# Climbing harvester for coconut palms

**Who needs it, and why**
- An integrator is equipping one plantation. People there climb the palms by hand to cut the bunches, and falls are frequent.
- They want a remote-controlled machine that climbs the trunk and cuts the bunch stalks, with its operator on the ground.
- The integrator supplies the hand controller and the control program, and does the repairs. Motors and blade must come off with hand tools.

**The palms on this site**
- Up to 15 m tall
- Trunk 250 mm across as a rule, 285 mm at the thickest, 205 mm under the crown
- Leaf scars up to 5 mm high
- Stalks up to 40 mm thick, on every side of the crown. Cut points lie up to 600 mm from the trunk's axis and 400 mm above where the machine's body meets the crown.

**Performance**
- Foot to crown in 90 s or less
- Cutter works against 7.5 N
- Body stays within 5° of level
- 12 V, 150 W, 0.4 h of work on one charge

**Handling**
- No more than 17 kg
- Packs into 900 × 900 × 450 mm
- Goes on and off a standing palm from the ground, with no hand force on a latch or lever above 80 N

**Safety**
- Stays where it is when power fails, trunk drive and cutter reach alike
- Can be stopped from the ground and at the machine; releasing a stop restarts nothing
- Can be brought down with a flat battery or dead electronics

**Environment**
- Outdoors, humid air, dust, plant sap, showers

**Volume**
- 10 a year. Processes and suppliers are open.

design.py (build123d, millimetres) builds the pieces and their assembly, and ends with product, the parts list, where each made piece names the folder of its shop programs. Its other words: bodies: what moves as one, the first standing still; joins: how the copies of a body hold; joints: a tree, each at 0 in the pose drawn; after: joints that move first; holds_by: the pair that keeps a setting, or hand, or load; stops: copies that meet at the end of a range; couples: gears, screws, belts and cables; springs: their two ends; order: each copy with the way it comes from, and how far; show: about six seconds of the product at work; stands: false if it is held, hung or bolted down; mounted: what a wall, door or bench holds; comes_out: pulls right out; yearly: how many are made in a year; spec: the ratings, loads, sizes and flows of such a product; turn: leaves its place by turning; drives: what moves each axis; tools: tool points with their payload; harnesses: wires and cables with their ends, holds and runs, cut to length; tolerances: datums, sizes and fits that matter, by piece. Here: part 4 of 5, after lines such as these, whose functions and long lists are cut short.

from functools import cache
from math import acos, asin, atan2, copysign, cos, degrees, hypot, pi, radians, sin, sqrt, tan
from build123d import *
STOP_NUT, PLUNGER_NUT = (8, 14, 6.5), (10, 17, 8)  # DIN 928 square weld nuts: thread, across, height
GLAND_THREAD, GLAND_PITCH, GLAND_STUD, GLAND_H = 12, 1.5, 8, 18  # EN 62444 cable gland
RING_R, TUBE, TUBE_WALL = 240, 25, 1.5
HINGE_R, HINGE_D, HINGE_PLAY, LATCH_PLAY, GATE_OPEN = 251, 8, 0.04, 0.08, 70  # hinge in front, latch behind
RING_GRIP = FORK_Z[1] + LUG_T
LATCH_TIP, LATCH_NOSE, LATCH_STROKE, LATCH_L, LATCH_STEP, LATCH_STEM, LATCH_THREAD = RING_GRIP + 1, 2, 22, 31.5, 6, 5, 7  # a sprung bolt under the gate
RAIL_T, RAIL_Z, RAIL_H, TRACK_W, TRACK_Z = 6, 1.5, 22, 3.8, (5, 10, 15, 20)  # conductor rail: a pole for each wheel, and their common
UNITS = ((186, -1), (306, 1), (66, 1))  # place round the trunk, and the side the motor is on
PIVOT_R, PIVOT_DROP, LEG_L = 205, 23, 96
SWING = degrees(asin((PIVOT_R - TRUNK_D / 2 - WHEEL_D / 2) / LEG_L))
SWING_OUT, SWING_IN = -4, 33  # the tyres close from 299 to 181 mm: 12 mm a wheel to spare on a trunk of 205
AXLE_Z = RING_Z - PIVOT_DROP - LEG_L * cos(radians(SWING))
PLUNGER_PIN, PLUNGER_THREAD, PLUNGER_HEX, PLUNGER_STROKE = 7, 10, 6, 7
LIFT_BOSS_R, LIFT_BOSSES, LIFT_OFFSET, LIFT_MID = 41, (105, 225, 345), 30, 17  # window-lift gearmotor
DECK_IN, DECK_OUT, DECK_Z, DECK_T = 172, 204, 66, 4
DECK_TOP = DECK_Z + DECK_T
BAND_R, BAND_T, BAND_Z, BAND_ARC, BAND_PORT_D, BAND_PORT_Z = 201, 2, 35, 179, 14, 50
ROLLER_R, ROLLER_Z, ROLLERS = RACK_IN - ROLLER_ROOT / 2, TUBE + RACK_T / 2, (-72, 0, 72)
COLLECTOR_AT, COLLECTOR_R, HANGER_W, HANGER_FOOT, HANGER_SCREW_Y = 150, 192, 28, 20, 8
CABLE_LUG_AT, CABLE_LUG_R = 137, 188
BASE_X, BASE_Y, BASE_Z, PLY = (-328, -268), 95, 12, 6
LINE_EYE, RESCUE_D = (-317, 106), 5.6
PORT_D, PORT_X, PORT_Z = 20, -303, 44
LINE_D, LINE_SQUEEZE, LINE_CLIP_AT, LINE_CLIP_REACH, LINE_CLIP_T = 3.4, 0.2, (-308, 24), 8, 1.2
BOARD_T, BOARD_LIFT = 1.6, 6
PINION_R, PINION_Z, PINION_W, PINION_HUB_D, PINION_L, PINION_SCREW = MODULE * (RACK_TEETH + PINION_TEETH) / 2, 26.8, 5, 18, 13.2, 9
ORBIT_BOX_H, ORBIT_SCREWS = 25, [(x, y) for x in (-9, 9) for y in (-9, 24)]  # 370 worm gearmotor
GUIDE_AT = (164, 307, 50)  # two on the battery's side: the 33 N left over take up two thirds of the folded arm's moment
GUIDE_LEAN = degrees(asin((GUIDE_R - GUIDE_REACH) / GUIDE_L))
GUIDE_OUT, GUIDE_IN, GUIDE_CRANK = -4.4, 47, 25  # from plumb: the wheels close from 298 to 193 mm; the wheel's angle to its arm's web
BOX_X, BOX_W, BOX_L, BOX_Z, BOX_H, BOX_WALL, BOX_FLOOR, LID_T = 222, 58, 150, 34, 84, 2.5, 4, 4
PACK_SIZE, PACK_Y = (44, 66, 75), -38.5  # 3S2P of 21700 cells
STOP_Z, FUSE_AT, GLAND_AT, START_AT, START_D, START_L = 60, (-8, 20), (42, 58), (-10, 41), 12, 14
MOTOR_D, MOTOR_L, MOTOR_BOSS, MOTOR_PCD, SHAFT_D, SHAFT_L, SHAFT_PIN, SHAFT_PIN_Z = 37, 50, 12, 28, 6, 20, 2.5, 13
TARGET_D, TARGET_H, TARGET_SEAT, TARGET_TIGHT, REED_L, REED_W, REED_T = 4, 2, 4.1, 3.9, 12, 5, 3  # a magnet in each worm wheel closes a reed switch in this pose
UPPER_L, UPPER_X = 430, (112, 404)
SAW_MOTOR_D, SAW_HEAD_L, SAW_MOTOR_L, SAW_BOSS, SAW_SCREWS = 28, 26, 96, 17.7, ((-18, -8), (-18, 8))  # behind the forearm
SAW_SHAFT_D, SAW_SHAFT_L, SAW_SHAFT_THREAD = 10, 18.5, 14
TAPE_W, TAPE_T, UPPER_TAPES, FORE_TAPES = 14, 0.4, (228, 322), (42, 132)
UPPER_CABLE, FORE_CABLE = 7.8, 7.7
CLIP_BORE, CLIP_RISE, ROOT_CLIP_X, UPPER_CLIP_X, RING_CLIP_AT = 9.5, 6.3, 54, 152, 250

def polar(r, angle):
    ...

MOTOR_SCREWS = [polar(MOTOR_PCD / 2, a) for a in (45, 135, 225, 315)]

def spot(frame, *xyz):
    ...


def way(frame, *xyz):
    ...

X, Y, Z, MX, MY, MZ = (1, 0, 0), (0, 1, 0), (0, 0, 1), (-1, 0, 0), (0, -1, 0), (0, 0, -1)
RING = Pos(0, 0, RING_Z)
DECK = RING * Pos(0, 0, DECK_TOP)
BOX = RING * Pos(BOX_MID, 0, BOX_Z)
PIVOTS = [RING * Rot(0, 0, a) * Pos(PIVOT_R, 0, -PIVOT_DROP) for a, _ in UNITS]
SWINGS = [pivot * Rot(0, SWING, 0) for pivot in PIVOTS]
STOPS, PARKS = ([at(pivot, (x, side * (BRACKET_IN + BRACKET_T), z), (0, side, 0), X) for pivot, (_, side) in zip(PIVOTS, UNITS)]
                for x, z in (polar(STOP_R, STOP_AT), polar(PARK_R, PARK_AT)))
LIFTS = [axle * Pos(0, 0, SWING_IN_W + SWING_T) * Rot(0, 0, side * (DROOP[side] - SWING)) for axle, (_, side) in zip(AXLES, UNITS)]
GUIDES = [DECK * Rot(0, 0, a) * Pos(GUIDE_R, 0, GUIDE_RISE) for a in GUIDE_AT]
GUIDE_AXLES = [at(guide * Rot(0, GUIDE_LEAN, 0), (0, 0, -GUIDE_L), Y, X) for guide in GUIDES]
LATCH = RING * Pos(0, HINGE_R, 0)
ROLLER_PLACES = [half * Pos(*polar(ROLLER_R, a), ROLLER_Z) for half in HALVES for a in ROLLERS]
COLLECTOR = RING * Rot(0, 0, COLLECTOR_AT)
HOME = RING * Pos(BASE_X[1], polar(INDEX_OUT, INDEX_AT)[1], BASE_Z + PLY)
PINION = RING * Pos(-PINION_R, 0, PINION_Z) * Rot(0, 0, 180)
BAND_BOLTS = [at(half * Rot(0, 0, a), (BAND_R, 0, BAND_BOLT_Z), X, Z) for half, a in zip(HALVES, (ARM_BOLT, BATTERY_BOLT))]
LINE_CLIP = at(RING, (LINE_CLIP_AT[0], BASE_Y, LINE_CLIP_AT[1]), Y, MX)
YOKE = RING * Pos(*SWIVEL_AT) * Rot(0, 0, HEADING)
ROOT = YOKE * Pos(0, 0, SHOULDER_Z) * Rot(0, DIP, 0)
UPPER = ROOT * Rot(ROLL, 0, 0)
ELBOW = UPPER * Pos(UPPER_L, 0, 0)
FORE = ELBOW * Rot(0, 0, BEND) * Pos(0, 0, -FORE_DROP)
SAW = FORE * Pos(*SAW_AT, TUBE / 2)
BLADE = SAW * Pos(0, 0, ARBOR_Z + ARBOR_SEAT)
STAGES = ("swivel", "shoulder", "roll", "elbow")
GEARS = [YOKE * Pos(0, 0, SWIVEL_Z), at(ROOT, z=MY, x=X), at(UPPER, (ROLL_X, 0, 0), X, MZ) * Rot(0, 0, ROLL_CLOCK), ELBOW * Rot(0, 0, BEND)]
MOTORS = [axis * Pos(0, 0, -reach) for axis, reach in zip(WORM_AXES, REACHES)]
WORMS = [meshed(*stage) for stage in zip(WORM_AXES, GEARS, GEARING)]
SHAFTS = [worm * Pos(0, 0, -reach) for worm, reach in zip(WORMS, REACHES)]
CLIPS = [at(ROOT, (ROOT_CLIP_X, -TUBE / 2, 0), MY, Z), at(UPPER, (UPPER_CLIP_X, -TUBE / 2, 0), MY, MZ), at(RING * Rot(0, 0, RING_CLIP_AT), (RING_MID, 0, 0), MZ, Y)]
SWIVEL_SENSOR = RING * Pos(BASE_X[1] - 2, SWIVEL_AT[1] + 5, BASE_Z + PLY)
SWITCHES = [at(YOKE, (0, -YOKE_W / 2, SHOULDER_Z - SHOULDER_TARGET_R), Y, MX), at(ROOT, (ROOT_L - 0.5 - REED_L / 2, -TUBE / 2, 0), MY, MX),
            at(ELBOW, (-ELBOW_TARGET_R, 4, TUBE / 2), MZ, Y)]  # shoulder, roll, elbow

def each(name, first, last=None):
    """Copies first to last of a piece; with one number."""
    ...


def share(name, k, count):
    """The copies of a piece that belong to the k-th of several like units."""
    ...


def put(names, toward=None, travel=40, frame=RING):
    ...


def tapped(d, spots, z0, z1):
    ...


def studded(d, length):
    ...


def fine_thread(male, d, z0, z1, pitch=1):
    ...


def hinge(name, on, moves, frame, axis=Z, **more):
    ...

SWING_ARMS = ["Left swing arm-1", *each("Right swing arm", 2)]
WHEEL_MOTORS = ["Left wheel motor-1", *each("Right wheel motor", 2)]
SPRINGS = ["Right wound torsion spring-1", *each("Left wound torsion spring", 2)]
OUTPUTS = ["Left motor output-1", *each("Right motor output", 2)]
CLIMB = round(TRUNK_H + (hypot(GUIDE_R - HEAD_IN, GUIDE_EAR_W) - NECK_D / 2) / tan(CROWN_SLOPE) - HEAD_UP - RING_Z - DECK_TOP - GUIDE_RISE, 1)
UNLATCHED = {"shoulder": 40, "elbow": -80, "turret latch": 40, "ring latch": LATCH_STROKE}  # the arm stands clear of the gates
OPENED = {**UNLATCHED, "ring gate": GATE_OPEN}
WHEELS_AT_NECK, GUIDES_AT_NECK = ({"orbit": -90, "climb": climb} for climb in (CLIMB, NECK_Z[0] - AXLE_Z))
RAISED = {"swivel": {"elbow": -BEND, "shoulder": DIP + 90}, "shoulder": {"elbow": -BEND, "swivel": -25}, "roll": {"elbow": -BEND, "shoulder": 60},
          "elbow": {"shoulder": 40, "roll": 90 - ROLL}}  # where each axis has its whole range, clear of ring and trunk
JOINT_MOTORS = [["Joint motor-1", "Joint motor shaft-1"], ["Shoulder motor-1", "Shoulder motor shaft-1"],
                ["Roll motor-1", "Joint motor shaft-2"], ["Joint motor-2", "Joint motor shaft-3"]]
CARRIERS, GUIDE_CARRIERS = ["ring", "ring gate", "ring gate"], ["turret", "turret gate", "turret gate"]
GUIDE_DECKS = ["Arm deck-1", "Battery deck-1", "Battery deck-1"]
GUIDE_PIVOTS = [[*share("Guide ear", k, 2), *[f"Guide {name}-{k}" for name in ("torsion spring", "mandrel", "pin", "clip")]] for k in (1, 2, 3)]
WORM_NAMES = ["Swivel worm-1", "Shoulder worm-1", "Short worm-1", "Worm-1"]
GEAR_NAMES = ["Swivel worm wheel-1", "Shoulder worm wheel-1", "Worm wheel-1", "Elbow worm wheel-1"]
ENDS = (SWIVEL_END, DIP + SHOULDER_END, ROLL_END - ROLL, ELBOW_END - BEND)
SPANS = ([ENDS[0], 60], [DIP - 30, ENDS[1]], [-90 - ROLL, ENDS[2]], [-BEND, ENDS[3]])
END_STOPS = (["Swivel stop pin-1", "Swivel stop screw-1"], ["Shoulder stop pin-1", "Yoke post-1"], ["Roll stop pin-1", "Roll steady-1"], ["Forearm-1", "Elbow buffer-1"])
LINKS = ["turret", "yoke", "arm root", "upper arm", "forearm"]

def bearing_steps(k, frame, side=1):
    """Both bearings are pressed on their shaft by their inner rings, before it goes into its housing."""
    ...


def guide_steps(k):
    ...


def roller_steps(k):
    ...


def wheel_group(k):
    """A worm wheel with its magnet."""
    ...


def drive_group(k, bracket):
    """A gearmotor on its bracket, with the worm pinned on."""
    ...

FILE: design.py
# Each worm's pin goes in from the side away from its bracket's foot.
PIN_SIDES = [MY if Vector(way(shaft, *Y)).dot(Vector(way(motor, *X))) > 0 else Y for shaft, motor in zip(SHAFTS, MOTORS)]

ARM_TURRET_STEPS = [
    put("Arm deck-1"), put("Arm band-1", MZ), put(each("Guide ear", 2), Z), put("Band screw-1", Z, 20, BAND_BOLTS[0]), put("Band nut-1", MZ, 40, BAND_BOLTS[0]),
    *guide_steps(1), put("Grommet-1", MX, 20, COLLECTOR), put(each("Turret strap", 2), Z), put(each("Strap screw", 4), Z),
    put("Cable lug-1", Z), put("Cable lug screw-1", Z), *[step for k in (1, 2, 3) for step in roller_steps(k)],
    put("Collector hanger-1", MZ, 80), put(each("Hanger screw", 2), MZ, 80), put("Grommet-3", MX, 30, COLLECTOR),
    put("Slip ring collector-1", MZ), put(each("Collector screw", 2), MX, 30, COLLECTOR),
    put("Swivel housing-1", Z), put(each("Swivel housing screw", 3), MZ, 60), put("Swivel stop screw-1", Z),
    {"group": "yoke", "steps": [
        put("Swivel shaft-1"), *bearing_steps(4, RING, -1), put("Yoke block-1", Z), put(each("Yoke dowel", 2), Y, 50, YOKE), put("Swivel stop pin-1", Z),
        put(each("Plate dowel", 2), MX, 20, YOKE), put(each("Plate dowel", 3, 4), X, 20, YOKE),
        put("Yoke post-1", MY, 20, YOKE), put("Axis switch-1", Y, 20, YOKE), put("Yoke post-2", Y, 20, YOKE),
        put(each("Yoke screw", 2), MY, 20, YOKE), put(each("Yoke screw", 3, 4), Y, 20, YOKE), drive_group(2, "Shoulder motor plate-1"),
        put("@shoulder drive", MX, 90, YOKE), put(each("Plate screw", 2), MX, 80, YOKE),
        {"group": "shoulder steady", "steps": [put("Worm steady-1"), put("Steady bush-2", MX, 20, YOKE)]},
        put("@shoulder steady", X, 20, YOKE), put(each("Plate screw", 3, 4), X, 20, YOKE)]},
    {"group": "swivel slide", "steps": [put("Swivel steady-1"), put("Steady bush-1", Y, 70), drive_group(1, "Motor bracket-1"), put("@swivel drive", Y, 80)]},
    put("@swivel slide", MZ, 60), put("Bracket nut-1", MY, 20, MOTORS[0]), put("Bracket nut-2", Y, 20, MOTORS[0]),
    put([*each("Swivel bracket screw", 2), "Swivel steady screw-1"], Z),
    wheel_group(1), {"put": ["@swivel wheel"], "path": [[6, 0, 0], [0, 0, -60]]}, put("@yoke", Z, 70), put("Cross pin-1", MY, 40, YOKE)]

BASE_STEPS = [
    {"group": "orbit drive", "steps": [put(["Orbit motor-1", "Orbit motor shaft-1"]), put("Orbit pinion-1", MZ), put("Pinion set screw-1", MX)]},
    {"put": ["@orbit drive"], "path": [[-6, 0, 0], [0, 130, 0]]}, put(each("Orbit motor screw", 4), Z, 15),
    put("Line gland-1", Z), put("Gland nut-1", MZ),
    {"group": "base box", "steps": [
        put("Base floor-1"), put("Base wall-1", Z), put("Base front-1", MY), put("Base back-1", Y), put(each("Home sensor", 2), Z, 60),
        put("Line clip-1", Y), put("Line clip screw-1", Y), put("Line clip nut-1", MY, 20),
        put(each("Board standoff", 5), MX), put(each("Board nut", 5), X, 20), put(each("Board standoff", 6, 9), MZ), put(each("Board nut", 6, 9), Z, 60),
        put("Control board-1", MX), put("Aerial-1", MX), put(each("Board screw", 5), MX)]},
    put("@base box", MX, 80), put(each("Base screw", 4), MZ, 70), put("Power board-1", MZ), put(each("Board screw", 6, 9), MZ)]

BATTERY_TURRET_STEPS = [
    put("Battery deck-1"), put("Battery band-1", MZ), put(each("Guide ear", 3, 6), Z), put("Band screw-2", Z, 20, BAND_BOLTS[1]), put("Band nut-2", MZ, 40, BAND_BOLTS[1]),
    *guide_steps(2), *guide_steps(3), *[step for k in (4, 5, 6) for step in roller_steps(k)],
    put("Battery cradle-1", Z, 60), put(each("Cradle screw", 2), Z), put("Battery box-1", Z, 60), put(each("Lid insert", 4), Z),
    put("Gate keeper-1", MZ), put(each("Box screw", 2), MZ), put(each("Box nut", 2), Z, 100),
    put(each("Battery stay", 2), Z, 60), put(each("Cradle screw", 3, 4), Z), put(each("Stay screw", 2), MX), put("Grommet-2", MX, 20),
    put(["Stop button-1", "Main fuse-1"], Y), {"put": ["Fuse nut-1"], "path": [[0, -35, 0], [0, 0, 90]]},
    {"put": ["Stop button nut-1"], "path": [[0, -35, 0], [0, 0, 60]]},
    put("Start button-1", Y), {"put": ["Start button nut-1"], "path": [[0, -25, 0], [0, 0, 70]]}, put("Battery-1", Z, 100)]

ARM_STEPS = [
    put("Arm root-1"), put("Roll bush-2", MX, 100, ROOT), put("Roll bush-1", MX, 80, ROOT), put("Roll shaft-1", MX, 160, ROOT),
    put("Oil screw washer-1", Z, 20, ROOT), put("Oil screw-1", Z, 20, ROOT),
    put("Pivot bush-7", MY, 20, ROOT), put("Pivot bush-8", Y, 20, ROOT), wheel_group(2), put("@shoulder wheel", MX, 70, ROOT),
    put([*each("Drive pin", 2), "Shoulder stop pin-1"], Y, 40, ROOT),
    wheel_group(3), put("@roll wheel", X, 70, ROOT), put("Roll stop pin-1", MY, 40, GEARS[2]), put(["Cable clip-1", "Axis switch-2"], MY, 20, ROOT),
    {"group": "upper tube", "steps": [put("Upper arm-1"), put("Roll plug-1", MX, 40, UPPER), put("End plug-1", X, 50, UPPER)]},
    put("@upper tube", X, 50, UPPER), put("Cross pin-2", Y, 40, UPPER), put("Cable clip-2", MY, 20, UPPER),
    drive_group(3, "Roll bracket-1"), put("@roll drive", MZ, 50, ROOT), put(each("Roll bracket screw", 4), MZ, 50, ROOT),
    put("Roll steady-1", Y, 30, ROOT), put(each("Roll steady screw", 2), Y, 20, ROOT),
    put("Elbow tongue-1", Z, 20, UPPER), put(each("Tongue screw", 2), Z, 20, UPPER), put(each("Tongue dowel", 2), Z, 20, UPPER),
    put("Axis switch-3", MZ, 20, UPPER), put("Elbow buffer-1", MZ, 20, UPPER), put("Buffer screw-1", MZ, 30, UPPER),
    {"group": "forearm", "steps": [
        put("Forearm-1"), put("Elbow plug-1", MX, 40, FORE), wheel_group(4), put("@elbow wheel", Z, 40, FORE), put("Elbow sleeve-1", MZ, 60, FORE),
        put(each("Forearm screw", 2), MZ, 50, FORE), put("Elbow pin-1", Z, 70, FORE), put("Elbow clip-1", MY, 30, FORE),
        put("End plug-2", X, 50, FORE), put("Saw plate-1", Z, 60, FORE), put(each("Saw plate screw", 2), Z, 20, FORE),
        put(["Saw motor-1", "Saw motor shaft-1"], MZ, 50, FORE), put(each("Saw motor screw", 2), Z, 20, FORE),
        put("Saw arbor-1", Z, 20, FORE), put("Arbor set screw-1", Y, 30, FORE)]},
    put("@forearm", MZ, 60, UPPER), put("Elbow washer-1", Z, 20, UPPER), put("Elbow screw-1", Z, 20, UPPER),
    drive_group(4, "Motor bracket-2"), put("@elbow drive", MY, 40, UPPER),
    put("Bracket nut-3", MY, 20, MOTORS[3]), put("Bracket nut-4", Y, 20, MOTORS[3]), put(each("Elbow bracket screw", 2), Y, 40, UPPER),
    {"put": each("Upper arm tape", 2) + each("Forearm tape", 2) + ["Motor tape-1"], "in_place": "wound"}]

STEEL, SHAFT_STEEL, STAINLESS = "mild steel S235", "steel C45", "stainless steel 303"
SHEET_ALU, BAR_ALU, TUBE_ALU, ACETAL = "aluminium 5052-H32", "aluminium 6061-T6", "aluminium 6063-T6", "acetal (POM)"
BLACK, ORANGE, ZINC, CREAM, TAN = "black paint", "#e2502a paint", "zinc steel", "#d9d2b4 plastic", "plywood"
MADE = {
    "Ring half": (STEEL, BLACK), "Ring lug": (STEEL, BLACK), "Latch ramp": (STEEL, BLACK), "Rack half": (BAR_ALU, "black anodised aluminium"),
    "Ring hinge pin": (STAINLESS, "stainless steel"), "Turret hinge pin": (STAINLESS, "stainless steel"), "Index block": ("PA12", "black plastic"),
    "Wheel bracket": (STEEL, BLACK), "Left swing arm": (STEEL, BLACK), "Right swing arm": (STEEL, BLACK), "Swing pin": (STAINLESS, "stainless steel"),
    "Spring mandrel": (ACETAL, "black plastic"), "Right wound torsion spring": ("spring steel", "blackened steel"),
    "Left wound torsion spring": ("spring steel", "blackened steel"), "Wheel housing": (BAR_ALU, "aluminium"),
    "Bearing spacer": (BAR_ALU, "aluminium"), "Axle": (SHAFT_STEEL, ZINC), "Hub bar": (STEEL, ZINC), "Wheel": ("PA12", "black plastic"),
    "Guide ear": (SHEET_ALU, BLACK), "Guide cheek": (SHEET_ALU, BLACK), "Guide web": (SHEET_ALU, BLACK), "Guide torsion spring": ("spring steel", "blackened steel"),
    "Guide mandrel": (ACETAL, "black plastic"), "Guide pin": (STAINLESS, "stainless steel"), "Guide spacer": (ACETAL, "black plastic"),
    "Guide axle": (STAINLESS, "stainless steel"), "Gate keeper": (ACETAL, "black plastic"), "Lid gasket": ("rubber EPDM", "black rubber"),
    "Tyre": ("rubber NR", "black rubber"), "Arm deck": (SHEET_ALU, BLACK), "Battery deck": (SHEET_ALU, BLACK), "Arm band": (SHEET_ALU, BLACK),
    "Battery band": (SHEET_ALU, BLACK), "Turret strap": (SHEET_ALU, "black anodised aluminium"), "Roller": (ACETAL, "black plastic"), "Roller post": (STAINLESS, "stainless steel"),
    "Collector hanger": (STEEL, BLACK), "Cable lug": (STEEL, BLACK), "Orbit pinion": (SHAFT_STEEL, ZINC),
    "Base floor": ("plywood", TAN), "Base wall": ("plywood", TAN), "Base front": ("plywood", TAN), "Base back": ("plywood", TAN),
    "Control board": ("FR4", "green"), "Power board": ("FR4", "red"), "Battery cradle": (STEEL, BLACK), "Battery stay": (SHEET_ALU, "aluminium"),
    "Battery box": ("PA12", "#3c4043 plastic"), "Battery lid": ("PA12", "#3c4043 plastic"),
    "Swivel housing": (BAR_ALU, "aluminium"), "Swivel shaft": (SHAFT_STEEL, ZINC), "Worm wheel": ("PA6", CREAM), "Shoulder worm wheel": ("PA6-GF30", CREAM),
    "Swivel worm wheel": (ACETAL, CREAM), "Swivel worm": (STAINLESS, "stainless steel"), "Swivel steady": (STEEL, ZINC), "Roll steady": (STEEL, BLACK),
    "Elbow worm wheel": ("PA6", CREAM), "Worm": (ACETAL, "white plastic"), "Short worm": (ACETAL, "white plastic"),
    "Shoulder worm": (STAINLESS, "stainless steel"), "Motor bracket": (STEEL, ZINC), "Elbow buffer": (ACETAL, "black plastic"),
    "Yoke block": (BAR_ALU, "aluminium"), "Yoke post": (BAR_ALU, "aluminium"), "Shoulder motor plate": (STEEL, ZINC), "Worm steady": (STEEL, ZINC),
    "Shoulder pin": (STAINLESS, "stainless steel"), "Arm root": (BAR_ALU, ORANGE), "Roll bracket": (STEEL, BLACK), "Roll shaft": (STAINLESS, "stainless steel"),
    "Roll plug": (BAR_ALU, "aluminium"), "Upper arm": (TUBE_ALU, ORANGE), "End plug": (BAR_ALU, "aluminium"), "Elbow tongue": (STEEL, ORANGE),
    "Elbow pin": (STAINLESS, "stainless steel"), "Elbow sleeve": ("phosphor bronze", "bronze"), "Forearm": (TUBE_ALU, ORANGE), "Elbow plug": (BAR_ALU, ORANGE),
    "Saw plate": (SHEET_ALU, "aluminium"), "Saw arbor": (STAINLESS, "stainless steel"), "Blade flange": (STAINLESS, "stainless steel"),
    "Latch barrel": (STEEL, BLACK), "Latch bolt": (STAINLESS, "stainless steel"), "Latch spring": ("stainless steel 304", "stainless steel")}
STANDARD = {  # screws in metal go in with medium thread lock
    "ISO7380 M3x5": ["Board screw"], "ISO7380 M3x8": ["Collector screw", "Orbit motor screw", "Roll bracket screw", "Lid screw"],
    "ISO7380 M3x10": ["Joint motor screw", "Roll steady screw"], "ISO7380 M3x16": ["Box screw", "Line clip screw"], "ISO7380 M4x5": ["Oil screw"],
    "ISO7380 M4x6": ["Hanger screw", "Cable lug screw", "Cradle screw"], "ISO7380 M4x12": ["Plate screw"],
    "ISO7380 M4x8": ["Housing screw", "Strap screw", "Swivel housing screw", "Swivel steady screw", "Saw motor screw"],
    "ISO7380 M4x14": ["Tongue screw", "Saw plate screw"], "ISO7380 M4x16": ["Swivel bracket screw"], "ISO7380 M4x20": ["Buffer screw"], "ISO7380 M4x35": ["Elbow bracket screw"],
    "ISO7380 M4x40": ["Forearm screw"], "ISO7380 M5x8": ["Elbow screw"], "ISO7380 M5x12": ["Roller screw", "Post screw", "Yoke screw"],
    "ISO7380 M6x10": ["Band screw"], "ISO7380 M6x16": ["Blade screw"], "ISO7380 M6x20": ["Wheel screw"], "ISO7380 M8x16": ["Stop screw"],
    "ISO4762 M5x6": ["Swivel stop screw"], "ISO4762 M6x16": ["Wheel motor screw"], "ISO10642 M4x12": ["Rack screw"], "ISO10642 M4x60": ["Base screw"],
    "ISO4026 M4x6": ["Pinion set screw"], "ISO4026 M3x5": ["Arbor set screw"], "TAPPING 2.9x9.5": ["Stay screw"], "WOOD 3x10": ["Tyre screw"], "INSERT M3x6": ["Lid insert"],
    "ISO4032 M3": ["Board nut"], "ISO10511 M3": ["Box nut", "Line clip nut"], "ISO10511 M4": ["Rack nut", "Bracket nut"], "ISO7040 M6": ["Band nut"],
    "ISO7040 M8": ["Shoulder nut"], "ISO7089 M4": ["Oil screw washer"], "ISO7089 M8": ["Shoulder washer"],
    "DIN6799 6": ["Hinge clip", "Elbow clip", "Guide axle clip"], "DIN6799 8": ["Swing clip", "Guide clip"], "DIN6799 10": ["Axle clip"],
    "ISO2338 3x12": ["Plate dowel", "Tongue dowel"], "ISO2338 4x26": ["Cross pin"], "ISO2338 4x40": ["Yoke dowel"], "ISO2338 5x16": ["Swivel stop pin"],
    "ISO2338 5x24": ["Drive pin"], "ISO2338 5x40": ["Shoulder stop pin"], "MAGNET 6x3": ["Index magnet"], "MAGNET 4x2": ["Axis magnet"],
    "BEARING 6001": ["Bearing outer ring", "Bearing inner ring"], "BEARING 608": ["Roller outer ring", "Roller inner ring"]}
LIFT_MOTOR = "window-lift worm gear motor 12 V 70:1 self-locking, 3.5 N m at 35 rpm and 4 A, 10 N m stall, thermal cut-out, suppressed, {} hand"
GEARMOTOR = "DC gear motor 37 mm 12 V {} rpm {} N m 1.2 A with Hall encoder, suppressed, cross-drilled shaft"
JOINT_RPM, SHOULDER_RPM = 60, 45
JOINT_MOTOR, SHOULDER_MOTOR = GEARMOTOR.format(JOINT_RPM, 1), GEARMOTOR.format(SHOULDER_RPM, 1.33)
ORBIT_MOTOR = "worm gear motor 370 12 V 30 rpm 1 N m 1 A self-locking with Hall encoder, suppressed"
SAW_MOTOR = "brushless angle gear motor 28 mm 12 V 12 A, 4:1 bevel head, 0.32 N m at 3000 rpm, built-in driver with stall cut-out"
PLUNGER = "indexing plunger M10, pin 7, sprung, with rest position"
OMNI_WHEEL = "omni wheel 48 x 28, double row, polyurethane barrels, two sealed 688 ball bearings, 20 kg"
UNITS_BOUGHT = {
    "Trunk": {"bought": "coconut palm trunk", "prop": True, "material": "oak", "finish": "#6f6654 paint"},
    **{f"{hand} wheel motor": {"bought": LIFT_MOTOR.format(hand.lower()), "finish": "black paint", "grams": 520,
                               "threads": tapped(6, [polar(LIFT_BOSS_R, -side * a) for a in LIFT_BOSSES], 0, 16)} for hand, side in (("Left", -1), ("Right", 1))},
    **{f"{hand} motor output": {"bought": LIFT_MOTOR.format(hand.lower()), "finish": "steel", "grams": 40} for hand in ("Left", "Right")},
    **{name: {"bought": unit, "finish": finish, "grams": 175, "threads": tapped(3, MOTOR_SCREWS, 0, -8)}
       for name, unit, finish in (("Joint motor", JOINT_MOTOR, ZINC), ("Shoulder motor", SHOULDER_MOTOR, ZINC), ("Roll motor", JOINT_MOTOR, "dark grey paint"))},
    **{f"{name} motor shaft": {"bought": unit, "finish": "steel", "grams": 7} for name, unit in (("Joint", JOINT_MOTOR), ("Shoulder", SHOULDER_MOTOR))},
    "Orbit motor": {"bought": ORBIT_MOTOR, "finish": "dark grey paint", "grams": 160, "threads": tapped(3, ORBIT_SCREWS, 0, -7)},
    "Orbit motor shaft": {"bought": ORBIT_MOTOR, "finish": "steel", "grams": 7},
    "Saw motor": {"bought": SAW_MOTOR, "finish": BLACK, "grams": 210, "threads": tapped(4, SAW_SCREWS, 0, -8)},
    "Saw motor shaft": {"bought": SAW_MOTOR, "finish": "steel", "grams": 34, "threads": tapped(6, [(0, 0)], SAW_SHAFT_L, SAW_SHAFT_L - SAW_SHAFT_THREAD)},
    "Saw blade": {"bought": "carbide-tipped circular saw blade for wood 85 x 1.6 x 15, 36 teeth", "finish": "steel", "material": "tool steel O1", "grams": 42},
    "Slip ring rail": {"bought": "split slip ring: curved conductor rail, 4 poles 25 A, R215, half circle", "finish": "black plastic", "grams": 180},
    "Slip ring collector": {"bought": "slip ring brush block, 4 poles 25 A, sprung, with leads", "finish": "black plastic", "grams": 35, "threads": [
        {"male": False, "d": 3, "pitch": 0.5, "from": [COLLECTOR_R, y, RAIL_Z + RAIL_H / 2], "to": [COLLECTOR_R + 8, y, RAIL_Z + RAIL_H / 2]} for y in (-10, 10)]},
    "Battery": {"bought": "Li-ion battery 3S2P 11.1 V 8 Ah, 21700 cells, with 45 A protection board and thermistor", "finish": "blue plastic", "grams": 450},
    "Stop button": {"bought": "emergency stop button 16 mm, latching, 1 NC 3 A", "finish": "red plastic", "grams": 20, "threads": fine_thread(True, 16, 0, -24)},
    "Stop button nut": {"bought": "panel nut M16x1", "finish": "black plastic", "grams": 1, "threads": fine_thread(False, 16, 0, 3)},
    "Start button": {"bought": "sealed push button 12 mm, momentary, 1 NO 2 A", "finish": "green plastic", "grams": 6, "threads": fine_thread(True, START_D, 0, -START_L, 0.75)},
    "Start button nut": {"bought": "panel nut M12x0.75", "finish": "black plastic", "grams": 0.5, "threads": fine_thread(False, START_D, 0, 2, 0.75)},
    "Line gland": {"bought": "nylon cable gland M12x1.5 with clamping cage, 3.5 to 7", "finish": "black plastic", "material": "PA6", "grams": 4,
                   "threads": fine_thread(True, GLAND_THREAD, 0, -GLAND_STUD, GLAND_PITCH)},
    "Gland nut": {"bought": "gland lock nut M12x1.5", "finish": "black plastic", "grams": 0.5, "threads": fine_thread(False, GLAND_THREAD, 0, 3, GLAND_PITCH)},
    "Main fuse": {"bought": "panel fuse holder with leads and 25 A slow fuse 6.3 x 32", "finish": "black plastic", "grams": 15, "threads": fine_thread(True, 15, 0, -30)},
    "Fuse nut": {"bought": "panel nut M15x1", "finish": "black plastic", "grams": 1, "threads": fine_thread(False, 15, 0, 3)},
    "Home sensor": {"bought": "reed home switch, potted, with leads", "finish": "black plastic", "grams": 3},
    "Axis switch": {"bought": "miniature reed home switch 12 x 5 x 3, potted, with leads", "finish": "black plastic", "grams": 0.5},
    "Aerial": {"bought": "sleeved helical antenna 868 MHz, solder pin", "finish": "#27365c plastic", "grams": 3},
    **{name: {"bought": "flanged bronze bush ISO 3547 10 x 12 x 5", "finish": "bronze", "material": "phosphor bronze", "grams": 3} for name in ("Pivot bush", "Steady bush")},
    "Roll bush": {"bought": "sintered bronze bush ISO 2795 12 x 15 x 20", "finish": "bronze", "material": "phosphor bronze", "grams": 9},
    "Latch pin": {"bought": "detent pin 8 x 16 with knob", "finish": "stainless steel", "material": "stainless steel 304", "grams": 28},
    "Latch knob": {"bought": "ball knob DIN 319 20 M5", "finish": "black plastic", "material": "bakelite", "grams": 6, "threads": tapped(LATCH_STEM, [(0, 0)], 0, LATCH_THREAD)},
    "Guide wheel": {"bought": OMNI_WHEEL, "finish": "black plastic", "grams": 38}, "Guide wheel core": {"bought": OMNI_WHEEL, "finish": "steel", "grams": 5},
    "Worm pin": {"bought": "slotted spring pin ISO 8752 2.5 x 14, stainless", "finish": "stainless steel", "material": "stainless steel 420", "grams": 0.35},
    "Roll stop pin": {"bought": "hardened dowel pin ISO 8734 4 x 35, stainless C1", "finish": "stainless steel", "material": "stainless steel 420", "grams": 3.4},
    "Wheel washer": {"bought": "wide washer ISO 7093 M6", "finish": ZINC, "material": STEEL, "grams": 3},
    "Elbow washer": {"bought": "wide washer ISO 7093 M5", "finish": ZINC, "material": STEEL, "grams": 1.5},
    "Shoulder thrust washer": {"bought": "shim washer DIN 988 10 x 16 x 1, A2", "finish": "stainless steel", "material": "stainless steel 304", "grams": 1},
    "Thrust bearing": {"bought": "needle thrust bearing AXK 0619 with two AS washers", "finish": "steel", "grams": 5},
    "Roller circlip": {"bought": "circlip for bores DIN 472 22 x 1", "finish": "blackened steel", "material": "spring steel", "grams": 1, "flexible": True},
    **{name: {"bought": f"square weld nut DIN 928 M{d}, unplated", "finish": BLACK, "material": STEEL, "grams": grams, "threads": tapped(d, [(0, 0)], 0, height)}
       for name, (d, _, height), grams in (("Stop nut", STOP_NUT, 7), ("Plunger nut", PLUNGER_NUT, 13))},
    "Plunger body": {"bought": PLUNGER, "finish": ZINC, "grams": 10, "threads": studded(PLUNGER_NUT[0], PLUNGER_THREAD)},
    "Plunger knob": {"bought": PLUNGER, "finish": "black plastic", "grams": 14},
    "Board standoff": {"bought": "hexagon standoff M3 x 6, male and female, stud 10", "finish": "brass", "material": "brass C360", "grams": 1.3,
                       "threads": studded(3, 10) + tapped(3, [(0, 0)], BOARD_LIFT, 1)},
    "Cable clip": {"bought": "self-adhesive nylon cable clip 9.5", "finish": "black plastic", "material": "PA6", "grams": 0.5},
    "Line clip": {"bought": "nylon P-clip 3.2 mm", "finish": "black plastic", "material": "PA6", "grams": 0.4},
    "Grommet": {"bought": "rubber grommet 14 x 10", "finish": "black rubber", "material": "rubber EPDM", "grams": 1},
    **{name: {"bought": "self-fusing rubber tape 14 mm", "finish": "#3a3d45 rubber", "material": "rubber EPDM", "grams": 1} for name in ("Upper arm tape", "Forearm tape", "Motor tape")}}


# ---- Wiring
def lead(on, frame, xyz, out, by="lead"):
    return {"on": on, "by": by, "at": spot(frame, *xyz), "out": way(frame, *out)}


def passing(frame, xyz, along, **hold):
    return {**hold, "at": spot(frame, *xyz), "along": way(frame, *along)}


def round_trunk(angle):
    return RING * Rot(0, 0, angle)


def through(frame, *points):
    return [spot(frame, *p) for p in points]


def control(ref):
    return {"board": "Control board-1", "ref": ref, "keyed": "numbered sleeves"}


def power(ref):
    return {"board": "Power board-1", "ref": ref, "keyed": "numbered sleeves"}


def motor_wires(axis):
    """Two leads for the motor and four for its encoder."""
    name = axis.upper()
    cores = ((f"{name}_M2", 24, "black", 1.2), (f"{name}_M1", 24, "red", 1.2), ("GND", 28, "black", 0.02), ("+3V3", 28, "red", 0.02),
             (f"{name}_A", 28, "grey", 0.01), (f"{name}_B", 28, "brown", 0.01))
    return [[net, f"{axis} plug.{pin}", f"{axis}.{pin}", f"AWG{size} silicone {colour}", amps] for pin, (net, size, colour, amps) in enumerate(cores, 1)]


def pair(nets, a, b, size, amps):
    return [[net, f"{a}.{pin}", f"{b}.{pin}", f"AWG{size} silicone {colour}", amps] for pin, net, colour in zip((1, 2), nets, ("red", "black"))]


def home_wires(axis):
    """The home switch has the last two pins of its motor's plug."""
    return [[net, f"{axis} plug.{pin + 6}", f"{axis} home.{pin}", f"AWG28 silicone {colour}", 0.01]
            for pin, net, colour in ((1, f"{axis.upper()}_SWITCH", "white"), (2, "GND", "black"))]


def wheel_wires(a, b, wheels, amps):
    """A lead for each of these wheels, and their common."""
    cores = [*[(f"WHEEL_{k}", f"AWG16 silicone {('red', 'brown', 'orange')[k - 1]}", 4) for k in wheels], ("COMMON", "AWG14 silicone black", amps)]
    return [[net, f"{a}.{pin}", f"{b}.{pin}", wire, load] for pin, (net, wire, load) in enumerate(cores, 1)]


def rail_tail(k, angle):
    return lead(f"Slip ring rail-{k}", round_trunk(angle), (RING_R - TUBE - RAIL_T / 2, 0, RAIL_Z), MZ)


def wheel_harness(k):
    (angle, side), pivot = UNITS[k - 1], PIVOTS[k - 1]
    return {"name": f"Wheel {k}",
            "ends": {"rail": rail_tail(min(k, 2), angle + 14 * side),
                     "motor": {**lead(WHEEL_MOTORS[k - 1], LIFTS[k - 1], (52, -side * (LIFT_OFFSET + 33), LIFT_MID), (0, -side, 0), "spade 6.3"), "row": way(LIFTS[k - 1], *X)}},
            "runs": [["rail", 85 if side > 0 else 110, "motor"]], "wires": wheel_wires("rail", "motor", [k], 4)}


MOTOR_BACK = ((0, 0, -MOTOR_L), MZ)
FEED_R, FEED_Z, FEED_TIES = 196, DECK_TOP + 5.4, (322, 294, 245, 212)
LINK = (*[(f"SPEED_{k}", 22, "blue", 0.01) for k in (1, 2, 3)], ("STOP_2", 22, "red", 0.1), ("AMPS", 22, "black", 0.01), ("+12V_ARM", 18, "red", 6), ("GND", 18, "black", 6),
        ("UP", 22, "brown", 0.1), ("DOWN", 22, "grey", 0.1), ("SAW_ON", 22, "white", 0.1))
RESCUE = [["RESCUE_N", "1", "1", "blue", 6], ["RESCUE_P", "2", "2", "brown", 6]]
HARNESSES = [
    {"name": "Feed", "after": "Shoulder nut-1",
     "ends": {"pack": {**lead("Battery-1", BOX, (3, PACK_Y + PACK_SIZE[1] / 2, 40), Y, "XT60"), "row": Z},
              "fuse in": lead("Main fuse-1", BOX, (FUSE_AT[0], BOX_L / 2 - 30, FUSE_AT[1]), MY),
              "fuse out": lead("Main fuse-1", BOX, (FUSE_AT[0] + 7.5, BOX_L / 2 - 24, FUSE_AT[1]), X),
              "button": lead("Stop button-1", BOX, (8, BOX_L / 2 - 24, STOP_Z), MY, "solder"), "feed": power("J1"), "stop": power("J5"),
              "start": lead("Start button-1", BOX, (START_AT[0], BOX_L / 2 - START_L, START_AT[1]), MY, "solder")},
     "holds": {"box": passing(BOX, (-16, *GLAND_AT), MX), "gland": passing(BOX, (-BOX_W / 2 + 1, *GLAND_AT), MX, by="Grommet-2"),
               **{f"tie {k}": passing(round_trunk(a), (FEED_R, 0, FEED_Z), MY, tie="Battery deck-1" if a > 270 else "Arm deck-1") for k, a in enumerate(FEED_TIES, 1)},
               **{f"{deck} tape": passing(round_trunk(a), (FEED_R, 0, FEED_Z), MY, by="tape", on=f"{deck} deck-1") for deck, a in (("Battery", -3), ("Arm", 180))},
               "lug": passing(DECK * Pos(*polar(CABLE_LUG_R, CABLE_LUG_AT)), (-13.2, 11, 10.5), Y, tie="Cable lug-1"), "fork": passing(RING, (-290, 128, 35), MZ)},
     "runs": [["pack", 52, "fuse in"], ["pack", 51, spot(BOX, 3, 28, 50), "box"], ["fuse out", 75, spot(BOX, 17, 46, 36), "box"],
              ["button", 36, spot(BOX, 3, 38, 62), "box"], ["start", 42, spot(BOX, -4, 40, 46), "box"], ["box", 12, "gland"],
              {"via": ["gland", 70, spot(RING, 200, 30, 84), "Battery tape", 121, spot(RING, 184, -68, 77), "tie 1", 97, spot(round_trunk(GUIDE_AT[1]), FEED_R + 1, 0, FEED_Z), "tie 2",
                       230, *through(RING, (35, -212, 80), (0, -250, 86), (-35, -212, 82)), "tie 3", 112, "tie 4", 109, "Arm tape", 156, spot(round_trunk(GUIDE_AT[0] - 6), FEED_R + 2, 0, FEED_Z + 1), "lug",
                       200, *through(RING, (-175, 166, 80), (-260, 138, 74)), "fork"], "cover": "sleeve"},
              ["fork", 55, "feed"], ["fork", 105, spot(RING, -282, 110, -22), "stop"]],
     "wires": [["PACK", "pack.1", "fuse in.1", "AWG12 silicone red", 18], ["BAT", "fuse out.1", "feed.1", "AWG12 silicone red", 18],
               ["GND", "pack.2", "feed.2", "AWG12 silicone black", 18], *pair(("STOP_1", "STOP_2"), "button", "stop", 24, 0.2),
               ["STOP_3", "start.1", "stop.3", "AWG24 silicone brown", 0.1], ["RUN", "start.2", "stop.4", "AWG24 silicone green", 0.1]]},
    {"name": "Ground stop",  # it goes on for 20 m to a bought hand station: latching stop switch, 1 NC, and start button, 1 NO
     "ends": {"plug": power("J6"), "hand": {"by": "open", "body": "turret", "at": [-470, 100, 15], "out": [0.1, 0, 1]}},
     "holds": {"wall": passing(LINE_CLIP, (LINE_CLIP_REACH, 0, LINE_D / 2 + LINE_CLIP_T), MY, by="Line clip-1")},
     "runs": [["plug", 215, *through(RING, (-280, 40, -33), (-312, 92, -30), (-325, 112, 0), (-325, 112, 40)), "wall", 385, *through(RING, (-375, 100, -28), (-445, 100, -135)), "hand"]],
     "cables": [{"kind": "3x0.14 grey cable", "d": LINE_D, "from": "plug", "to": "hand",
                 "cores": [["STOP_2", "1", "1", "white", 0.1], ["STOP_3", "2", "2", "brown", 0.1], ["RUN", "3", "3", "green", 0.1]]}]},
    {"name": "Rescue",  # it also steadies the robot from the ground, and ends there in fused clips for a car battery
     "ends": {"plug": {**power("J7"), "fitted_in_place": True}, "jacket": passing(DECK, (*LINE_EYE, GLAND_H + 12), MZ, by="strip", body="turret"),
              "ground": {"by": "open", "body": "turret", "at": [LINE_EYE[0] - 36, LINE_EYE[1], 20], "out": [0.1, 0, 1]}},
     "holds": {"gland": passing(DECK, (*LINE_EYE, GLAND_H - 6), MZ, by="Line gland-1")},
     "runs": [["plug", 205, *through(RING, (-304, 88, -26), (-310, 118, 0), (-318, 128, 70), (-318, 122, 108)), "jacket", 18, "gland", 398, "ground"]],
     "wires": [[net, f"plug.{pin}", f"jacket.{pin}", f"0.75 mm2 {colour}", amps] for net, pin, _, colour, amps in RESCUE],
     "cables": [{"kind": "2x0.75 blue cable", "d": RESCUE_D, "from": "jacket", "to": "ground", "cores": RESCUE}]},
    {"name": "Link", "ends": {"power": power("J4"), "control": control("J6")},
     "runs": [{"via": ["power", 225, *through(RING, (-300, -40, -42), (-355, 0, -35), (-378, 45, 5)), "control"], "cover": "ties"}],
     "wires": [[net, f"power.{pin}", f"control.{pin}", f"AWG{size} silicone {colour}", amps] for pin, (net, size, colour, amps) in enumerate(LINK, 1)]},
    {"name": "Collector", "ends": {"board": power("J2"), "brushes": lead("Slip ring collector-1", COLLECTOR, (COLLECTOR_R, 0, RAIL_Z + RAIL_H / 2), MX)},
     "holds": {"band": passing(COLLECTOR, (BAND_R - 1, 0, BAND_PORT_Z), MX, by="Grommet-1")},
     "runs": [["board", 160, *through(RING, (-276, 118, 12), (-235, 125, 50)), "band", 80, *through(COLLECTOR, (182, 0, 48), (169, 0, 30), (182, 0, 13)), "brushes"]],
     "wires": wheel_wires("board", "brushes", (1, 2, 3), 12)},
    {"name": "Rail bridge", "ends": {"left": rail_tail(1, 216), "right": rail_tail(2, 288)},
     "holds": {"ring": passing(CLIPS[2], (0, 0, CLIP_RISE), X, by="Cable clip-3")},
     "runs": [{"via": ["left", 148, spot(round_trunk(224), 220, 0, -26), "ring", 195, *through(RING, (-35, -235, -18), (0, -245, -32), (45, -222, -36)), "right"],
               "cover": "grey sleeve"}],
     "wires": wheel_wires("left", "right", (1, 2, 3), 8)},
    *[wheel_harness(k) for k in (1, 2, 3)],
    {"name": "Orbit", "ends": {"orbit plug": control("J1"), "orbit": lead("Orbit motor-1", RING, (-PINION_R, 71, DECK_Z - ORBIT_BOX_H / 2), Y)},
     "runs": [{"via": ["orbit plug", 205, *through(RING, (-362, 80, 58), (-330, 122, 58), (-268, 110, 56)), "orbit"], "cover": "twisted"}],
     "wires": motor_wires("orbit")},
    {"name": "Base",
     "ends": {**{f"{name} plug": {**control(ref), "fitted_in_place": True} for name, ref in (("swivel", "J2"), ("home", "J7"))},
              "swivel": lead("Joint motor-1", MOTORS[0], *MOTOR_BACK), "home": lead("Home sensor-1", HOME, (-4, 10, 3), Y),
              "swivel home": lead("Home sensor-2", SWIVEL_SENSOR, (-4, 10, 3), Y)},
     "holds": {"outside": passing(RING, (-352, 108, 50), (1, 1, 0)), "inside": passing(RING, (PORT_X, 68, PORT_Z + 3), MY),
               "port": passing(RING, (PORT_X, BASE_Y - PLY / 2, PORT_Z + PORT_D / 2 - 2.4), MY, by="glue", on="Base back-1")},
     "runs": [["swivel plug", 105, spot(RING, -374, 65, 64), "outside"], ["home plug", 45, spot(RING, -360, 90, 52), "outside"],
              ["outside", 75, spot(RING, -322, 120, 50), "port", 25, "inside"], ["inside", 39, "swivel"], ["inside", 96, spot(RING, -276, 40, 24), "home"],
              ["inside", 140, *through(RING, (-280, 40, 22), (-281, -25, 21)), "swivel home"]],
     "wires": [*motor_wires("swivel"), *home_wires("swivel"), *pair(("ORBIT_SWITCH", "GND"), "home plug", "home", 28, 0.01)]},

    {"name": "Arm",
     "ends": {**{f"{stage} plug": control(f"J{k + 2}") for k, stage in enumerate(STAGES) if k},
              **{stage: lead(JOINT_MOTORS[k][0], MOTORS[k], *MOTOR_BACK) for k, stage in enumerate(STAGES) if k},
              **{f"{stage} home": lead(f"Axis switch-{k}", SWITCHES[k - 1], (REED_L / 2, 0, REED_T / 2), X) for k, stage in enumerate(STAGES) if k},
              "saw terminal": power("J3"), "saw": lead("Saw motor-1", SAW, (4 - SAW_HEAD_L, 1 - SAW_MOTOR_D / 2, -SAW_MOTOR_D), (-0.5, -0.8, -0.3))},
     "holds": {"boards": passing(RING, (-384, -35, 52), (-0.3, 0.3, 1)),
               "yoke": passing(MOTORS[1], (-20, 0, -31), Z, tie="Shoulder motor-1"),
               "root": passing(CLIPS[0], (0, 0, CLIP_RISE), X, by="Cable clip-1"), "tube": passing(CLIPS[1], (0, 0, CLIP_RISE), X, by="Cable clip-2"),
               "side": passing(UPPER, (UPPER_X[1] - 16, TUBE / 2 + 1.1, 10.5), X, by="glue", on="Upper arm-1"),
               **{f"upper {k}": passing(UPPER, (x, 0, -(TUBE + UPPER_CABLE) / 2), X, by=f"Upper arm tape-{k}") for k, x in enumerate(UPPER_TAPES, 1)},
               **{f"fore {k}": passing(FORE, (x, 0, -(TUBE + FORE_CABLE) / 2), X, by=f"Forearm tape-{k}") for k, x in enumerate(FORE_TAPES, 1)}},
     "runs": [["shoulder plug", 115, spot(RING, -368, -8, 20), "boards"], ["roll plug", 85, spot(RING, -366, -26, 30), "boards"],
              ["elbow plug", 62, spot(RING, -368, -38, 40), "boards"],
              {"via": ["saw terminal", 205, *through(RING, (-345, -82, -15), (-366, -70, -66), (-380, -58, -45), (-372, -46, 15)), "boards"], "dressed": True},
              ["boards", 276, *through(RING, (-394, 10, 86), (-374, 79, 96), (-345, 42, 104)), "yoke"], ["yoke", 70, spot(MOTORS[1], -14, 0, -68), "shoulder"],
              ["yoke", 182, spot(YOKE, -15, -44, 104), "root"], ["root", 160, *through(ROOT, (50, -45, -30), (85, -102, -32)), "roll"],
              ["yoke", 90, *through(YOKE, (-62, -22, 124), (-30, -17, 120)), "shoulder home"], ["root", 45, spot(ROOT, 61, -19, 16), "roll home"],
              ["upper 2", 85, spot(UPPER, 355, 15, -15), "side", 45, spot(ELBOW, -22, 22, 12), "elbow home"],
              {"via": ["root", 190, *through(ROOT, (60, -18, 36), (95, -16, 58), (135, -24, 38)), "tube"], "cover": "sleeve"},
              {"via": ["tube", 88, *through(UPPER, (175, -19, -7), (195, -12, -19)), "upper 1", 95, "upper 2"], "cover": "grey sleeve"}, ["upper 2", 75, spot(UPPER, 308, -24, -14), "elbow"],
              {"via": ["upper 2", 272, *through(ELBOW, (-70, -25, -30), (-48, -62, -38), (-12, -72, -48), (31, -56, -47), (40, -20, -46)), "fore 1", 91, "fore 2",
                       35, "saw"], "cover": "grey sleeve"}],
     "wires": [*[wire for stage in STAGES[1:] for wire in motor_wires(stage) + home_wires(stage)], *pair(("SAW", "GND"), "saw terminal", "saw", 14, 12)]}]

product = {
    "name": "Coconut tree climbing harvester robot",
    "yearly": 10,
    "pieces": {**{name: {"folder": name.lower().replace(" ", "_"), "material": material, "finish": finish} for name, (material, finish) in MADE.items()},
               **{name: {"bought": size, **({"finish": ZINC} if "screw" in name else {})} for size, names in STANDARD.items() for name in names}, **UNITS_BOUGHT},
    "bodies": {
        "tree": ["Trunk-1"],
        **{body: [f"Ring half-{k}", f"Rack half-{k}", f"Slip ring rail-{k}", *share("Ring lug", k, 4), *share("Rack screw", k, 4), *share("Rack nut", k, 4), *more,
                  *[name for u in units for name in (f"Wheel bracket-{u}", f"Swing pin-{u}", f"Swing clip-{u}", f"Spring mandrel-{u}", SPRINGS[u - 1],
                                                     f"Stop nut-{u}", f"Stop screw-{u}", f"Plunger nut-{u}", f"Plunger body-{u}")]]
           for body, k, units, more in (("ring", 1, [1], ["Ring hinge pin-1", "Hinge clip-1", "Index block-1", "Index magnet-1", "Cable clip-3"]),
                                        ("ring gate", 2, [2, 3], ["Latch ramp-1", "Latch barrel-1", "Latch spring-1"]))},
        "ring latch": ["Latch bolt-1", "Latch knob-1"], "turret latch": ["Latch pin-1"], **{f"plunger {k}": [f"Plunger knob-{k}"] for k in (1, 2, 3)},
        **{f"swing arm {k}": [SWING_ARMS[k - 1], WHEEL_MOTORS[k - 1], f"Wheel housing-{k}", *share("Pivot bush", k, 2),
                              *share("Bearing outer ring", k, 2), *share("Housing screw", k, 3), *share("Wheel motor screw", k, 3)] for k in (1, 2, 3)},
        **{f"wheel {k}": [f"Wheel-{k}", f"Tyre-{k}", f"Axle-{k}", f"Axle clip-{k}", f"Hub bar-{k}", OUTPUTS[k - 1], *share("Bearing inner ring", k, 2),
                          f"Bearing spacer-{k}", *share("Tyre screw", k, 4), *share("Wheel washer", k, 3), *share("Wheel screw", k, 3)] for k in (1, 2, 3)},
        **{f"guide arm {k}": [f"Guide web-{k}", *share("Guide cheek", k, 2), *share("Pivot bush", k + 4, 2), f"Guide axle-{k}", f"Guide axle clip-{k}",
                              f"Guide wheel core-{k}", *share("Guide spacer", k, 2)] for k in (1, 2, 3)},
        **{f"guide roller {k}": [f"Guide wheel-{k}"] for k in (1, 2, 3)},
        "turret": ["Arm deck-1", "Arm band-1", "Band screw-1", "Band nut-1", "Grommet-1", "Grommet-3", *each("Turret strap", 2), *each("Strap screw", 4), "Turret hinge pin-1", "Hinge clip-2",
                   *each("Roller post", 3), *each("Roller inner ring", 3), *each("Roller screw", 3), *each("Post screw", 3), "Collector hanger-1",
                   *each("Hanger screw", 2), "Slip ring collector-1", *each("Collector screw", 2), "Cable lug-1", "Cable lug screw-1", "Orbit motor-1",
                   *each("Orbit motor screw", 4), "Base floor-1", "Base wall-1", "Base front-1", "Base back-1", *each("Base screw", 4),
                   "Line clip-1", "Line clip screw-1", "Line clip nut-1", "Swivel steady-1", "Swivel steady screw-1", "Steady bush-1", "Swivel stop screw-1",
                   *GUIDE_PIVOTS[0], "Line gland-1", "Gland nut-1",
                   *each("Home sensor", 2), "Control board-1", "Aerial-1", "Power board-1", *each("Board standoff", 9), *each("Board screw", 9), *each("Board nut", 9),
                   "Swivel housing-1", *each("Swivel housing screw", 3), *each("Bearing outer ring", 7, 8), "Motor bracket-1",
                   *each("Swivel bracket screw", 2), *each("Bracket nut", 2), "Joint motor-1", *share("Joint motor screw", 1, 4)],
        "turret gate": ["Battery deck-1", "Battery band-1", "Band screw-2", "Band nut-2", "Grommet-2", *each("Roller post", 4, 6), *each("Roller inner ring", 4, 6),
                        *each("Roller screw", 4, 6), *each("Post screw", 4, 6), "Battery cradle-1", *each("Battery stay", 2), *each("Cradle screw", 4),
                        "Battery box-1", *each("Box screw", 2), *each("Stay screw", 2), "Battery-1", "Stop button-1", "Stop button nut-1", "Main fuse-1",
                        *GUIDE_PIVOTS[1], *GUIDE_PIVOTS[2], "Start button-1", "Start button nut-1",
                        "Fuse nut-1", *each("Box nut", 2), "Gate keeper-1", "Lid gasket-1", "Battery lid-1", *each("Lid insert", 4), *each("Lid screw", 4)],
        **{f"roller {k}": [f"Roller-{k}", f"Roller outer ring-{k}", f"Roller circlip-{k}"] for k in range(1, 7)},
        "orbit pinion": ["Orbit pinion-1", "Orbit motor shaft-1", "Pinion set screw-1"],
        "yoke": ["Yoke block-1", "Swivel shaft-1", "Swivel worm wheel-1", "Cross pin-1", *each("Bearing inner ring", 7, 8), "Bearing spacer-4",
                 *each("Yoke dowel", 2), *each("Plate dowel", 4), "Axis magnet-1", "Axis switch-1",
                 "Swivel stop pin-1", *each("Yoke post", 2), *each("Yoke screw", 4), "Shoulder motor plate-1", "Worm steady-1", "Steady bush-2", *each("Plate screw", 4),
                 "Shoulder pin-1", *each("Shoulder thrust washer", 2), "Shoulder washer-1", "Shoulder nut-1", "Shoulder motor-1", *share("Joint motor screw", 2, 4)],
        "arm root": ["Arm root-1", "Shoulder worm wheel-1", *each("Drive pin", 2), "Shoulder stop pin-1", *each("Pivot bush", 7, 8), *each("Roll bush", 2), "Oil screw-1", "Oil screw washer-1",
                     "Roll bracket-1", *each("Roll bracket screw", 4), "Roll steady-1", *each("Roll steady screw", 2), "Roll motor-1", *share("Joint motor screw", 3, 4), "Cable clip-1",
                     "Axis magnet-2", "Axis switch-2"],
        "upper arm": ["Upper arm-1", "Roll shaft-1", "Worm wheel-1", "Roll plug-1", "Roll stop pin-1", "Cross pin-2", "End plug-1", "Elbow tongue-1", "Elbow buffer-1", "Buffer screw-1",
                      *each("Tongue screw", 2), "Elbow pin-1", "Elbow clip-1", "Elbow washer-1", "Elbow screw-1", "Motor bracket-2", *each("Elbow bracket screw", 2),
                      *each("Bracket nut", 3, 4), "Joint motor-2", "Motor tape-1", *share("Joint motor screw", 4, 4), *each("Upper arm tape", 2), "Cable clip-2",
                      *each("Tongue dowel", 2), "Axis magnet-3", "Axis switch-3"],
        "forearm": ["Forearm-1", "Elbow plug-1", "Elbow worm wheel-1", "Elbow sleeve-1", *each("Forearm screw", 2), "End plug-2", "Saw plate-1", *each("Saw plate screw", 2),
                    "Saw motor-1", *each("Saw motor screw", 2), *each("Forearm tape", 2), "Axis magnet-4"],
        "saw": ["Saw arbor-1", "Saw motor shaft-1", "Arbor set screw-1", "Saw blade-1", "Blade flange-1", "Blade screw-1"],
        **{f"{stage} worm": [WORM_NAMES[k], JOINT_MOTORS[k][1], f"Worm pin-{k + 1}", f"Thrust bearing-{k + 1}"]
           for k, stage in enumerate(STAGES)}},
    "joins": [
        # MIG fillets on the steel ring, TIG on the aluminium turret and guide forks
        *[[lug, f"Ring half-{k}", "weld"] for k in (1, 2) for lug in share("Ring lug", k, 4)],
        *[[f"Wheel bracket-{u}", f"Ring half-{k}", "weld"] for u, k in ((1, 1), (2, 2), (3, 2))],
        ["Latch ramp-1", "Ring half-2", "weld"], ["Latch barrel-1", "Ring lug-7", "weld"],
        *[[ear, deck, "weld"] for k, deck in enumerate(GUIDE_DECKS, 1) for ear in share("Guide ear", k, 2)],
        *[[f"{nut}-{u}", f"Wheel bracket-{u}", "weld"] for u in (1, 2, 3) for nut in ("Stop nut", "Plunger nut")],
        ["Arm band-1", "Arm deck-1", "weld"], ["Battery band-1", "Battery deck-1", "weld"],
        *[[cheek, f"Guide web-{k}", "weld"] for k in (1, 2, 3) for cheek in share("Guide cheek", k, 2)],
        *[[f"Slip ring rail-{k}", f"Ring half-{k}", "glue"] for k in (1, 2)], ["Index block-1", "Ring half-1", "glue"], ["Index magnet-1", "Index block-1", "glue"],
        # Dowels (m6) and wrapped bushes are sold oversize for their H7 holes; they are drawn at the nominal size
        *[[bush, arm, "press"] for k, arm in enumerate([*SWING_ARMS, "Arm root-1"], 1) for bush in share("Pivot bush", k, 2)],
        *[[bush, cheek, "press"] for bush, cheek in zip(each("Pivot bush", 9, 14), each("Guide cheek", 6))],
        ["Steady bush-1", "Swivel steady-1", "press"], ["Steady bush-2", "Worm steady-1", "press"],
        # Slip fits with retaining compound; the yoke's cross holes are reamed through posts, block and shaft together
        *[[ring, "Swivel housing-1", "glue"] for ring in share("Bearing outer ring", 4, 2)], ["Swivel shaft-1", "Yoke block-1", "glue"],
        *[[ring, shaft, "press"] for k, shaft in enumerate(each("Axle", 3) + ["Swivel shaft-1"], 1) for ring in share("Bearing inner ring", k, 2)],
        *[[f"Tyre-{k}", f"Wheel-{k}", "glue"] for k in (1, 2, 3)],  # buffed, primed, two-part polychloroprene cement
        *[[f"Roller outer ring-{k}", f"Roller-{k}", "press"] for k in range(1, 7)],
        *[[panel, "Base floor-1", "glue"] for panel in ("Base wall-1", "Base front-1", "Base back-1", *each("Home sensor", 2))],
        *[[f"Axis magnet-{k}", gear, "glue" if k > 1 else "press"] for k, gear in enumerate(GEAR_NAMES, 1)],
        *[[switch, seat, "glue"] for switch, seat in zip(each("Axis switch", 3), ("Yoke post-1", "Arm root-1", "Elbow tongue-1"))],
        *[[panel, "Base wall-1", "glue"] for panel in ("Base front-1", "Base back-1")], ["Aerial-1", "Control board-1", "solder"],
        ["Cross pin-1", "Swivel shaft-1", "press"], ["Yoke dowel-1", "Swivel shaft-1", "press"],
        *[[pin, "Yoke block-1", "press"] for pin in each("Yoke dowel", 2) + each("Plate dowel", 4)], *[[pin, "End plug-1", "press"] for pin in each("Tongue dowel", 2)],
        ["Cross pin-2", "Roll shaft-1", "press"], ["Roll stop pin-1", "Roll shaft-1", "press"],
        ["Swivel stop pin-1", "Yoke block-1", "press"], ["Shoulder stop pin-1", "Shoulder worm wheel-1", "press"],
        *[[insert, "Battery box-1", "press"] for insert in each("Lid insert", 4)],  # knurled, and melted in
        *[[pin, piece, "press"] for pin in each("Drive pin", 2) for piece in ("Arm root-1", "Shoulder worm wheel-1")],
        *[[bush, "Arm root-1", "press"] for bush in each("Roll bush", 2)],
        *[[f"Worm pin-{k}", piece, "press"] for k, (_, shaft) in enumerate(JOINT_MOTORS, 1) for piece in (shaft, WORM_NAMES[k - 1])],
        ["Roll plug-1", "Upper arm-1", "glue"], ["End plug-1", "Upper arm-1", "glue"], ["End plug-2", "Forearm-1", "glue"], ["Elbow plug-1", "Forearm-1", "glue"],
        ["Elbow sleeve-1", "Elbow worm wheel-1", "press"],
        ["Cable clip-1", "Arm root-1", "glue"], ["Cable clip-2", "Upper arm-1", "glue"], ["Cable clip-3", "Ring half-1", "glue"], ["Motor tape-1", "Joint motor-2", "glue"],
        *[[tape, f"{tube}-1", "glue"] for tube in ("Upper arm", "Forearm") for tape in each(f"{tube} tape", 2)]],  # stretched on, it fuses to itself
    "joints": [
        # The climb is the three tyres rolling on the bark, to any height, and all three worms hold it while the tyres grip. The guides centre the ring, and the
        # controller trims each wheel's speed to hold it within 1.5 degrees going up and 3 coming down, over leaf scars of 3 mm too.
        {"name": "climb", "type": "slide", "on": "tree", "moves": "ring", "at": [0, 0, AXLE_Z], "axis": Z, "range": [0, CLIMB],
         "holds_by": [WHEEL_MOTORS[0], OUTPUTS[0]], "after": {"orbit": -90}},
        # One hand draws the ring's bolt down by its knob and swings the gate with it
        {"name": "ring latch", "type": "slide", "on": "ring gate", "moves": "ring latch", "at": spot(LATCH), "axis": MZ, "range": [0, LATCH_STROKE]},
        # With the turret at home the two gates share one axis, and swing as one: the rack is caught between rollers and keeper
        hinge("ring gate", "ring", "ring gate", RING * Pos(0, -HINGE_R, RING_GRIP / 2), MZ, range=[0, GATE_OPEN], after=UNLATCHED),
        *[hinge(f"swing {k}", on, f"swing arm {k}", PIVOTS[k - 1], Y, range=[SWING_OUT - SWING, SWING_IN - SWING],
                after=WHEELS_AT_NECK if on == "ring" else OPENED) for k, on in enumerate(CARRIERS, 1)],
        *[hinge(f"guide {k}", on, f"guide arm {k}", GUIDES[k - 1], Y, range=[GUIDE_OUT - GUIDE_LEAN, GUIDE_IN - GUIDE_LEAN],
                after=GUIDES_AT_NECK if on == "turret" else OPENED) for k, on in enumerate(GUIDE_CARRIERS, 1)],
        *[hinge(f"guide roller {k}", f"guide arm {k}", f"guide roller {k}", axle) for k, axle in enumerate(GUIDE_AXLES, 1)],
        *[{"name": f"plunger {k}", "type": "slide", "on": CARRIERS[k - 1], "moves": f"plunger {k}", "at": spot(park), "axis": way(park, *MZ),
           "range": [0, PLUNGER_STROKE], "after": {"orbit": -90, f"swing {k}": SWING_OUT - SWING}} for k, park in enumerate(PARKS, 1)],
        *[hinge(f"wheel {k}", f"swing arm {k}", f"wheel {k}", SWINGS[k - 1] * Pos(0, 0, -LEG_L), Y) for k in (1, 2, 3)],
        hinge("orbit", "ring", "turret", RING * Pos(0, 0, ROLLER_Z), range=[-170, 170]),
        hinge("orbit pinion", "turret", "orbit pinion", PINION),
        {"name": "turret latch", "type": "slide", "on": "turret", "moves": "turret latch", "at": spot(DECK, 0, HINGE_R, 0), "axis": Z, "range": [0, 40], "comes_out": True},
        hinge("turret gate", "turret", "turret gate", DECK * Pos(0, -HINGE_R, 0), MZ, range=[0, GATE_OPEN]),
        *[hinge(f"roller {k}", "turret" if k < 4 else "turret gate", f"roller {k}", place) for k, place in enumerate(ROLLER_PLACES, 1)],
        *[hinge(stage, LINKS[k], LINKS[k + 1], GEARS[k], range=SPANS[k], after=RAISED[stage]) for k, stage in enumerate(STAGES)],
        *[hinge(f"{stage} worm", LINKS[k], f"{stage} worm", WORMS[k]) for k, stage in enumerate(STAGES)],
        hinge("saw", "forearm", "saw", BLADE)],
    "stops": [{"joint": "ring gate", "at": GATE_OPEN, "between": ["Ring lug-5", "Ring half-1"]}, {"joint": "ring latch", "at": 0, "between": ["Latch knob-1", "Latch barrel-1"]},
              *[{"joint": f"swing {k}", "at": end - SWING, "between": [SWING_ARMS[k - 1], f"Stop screw-{k}"]} for k in (1, 2, 3) for end in (SWING_OUT, SWING_IN)],
              *[{"joint": f"guide {k}", "at": end - GUIDE_LEAN, "between": [f"Guide cheek-{2 * k}", GUIDE_DECKS[k - 1]]} for k in (1, 2, 3) for end in (GUIDE_OUT, GUIDE_IN)],
              *[{"joint": stage, "at": end, "between": pieces} for stage, end, pieces in zip(STAGES, ENDS, END_STOPS)]],
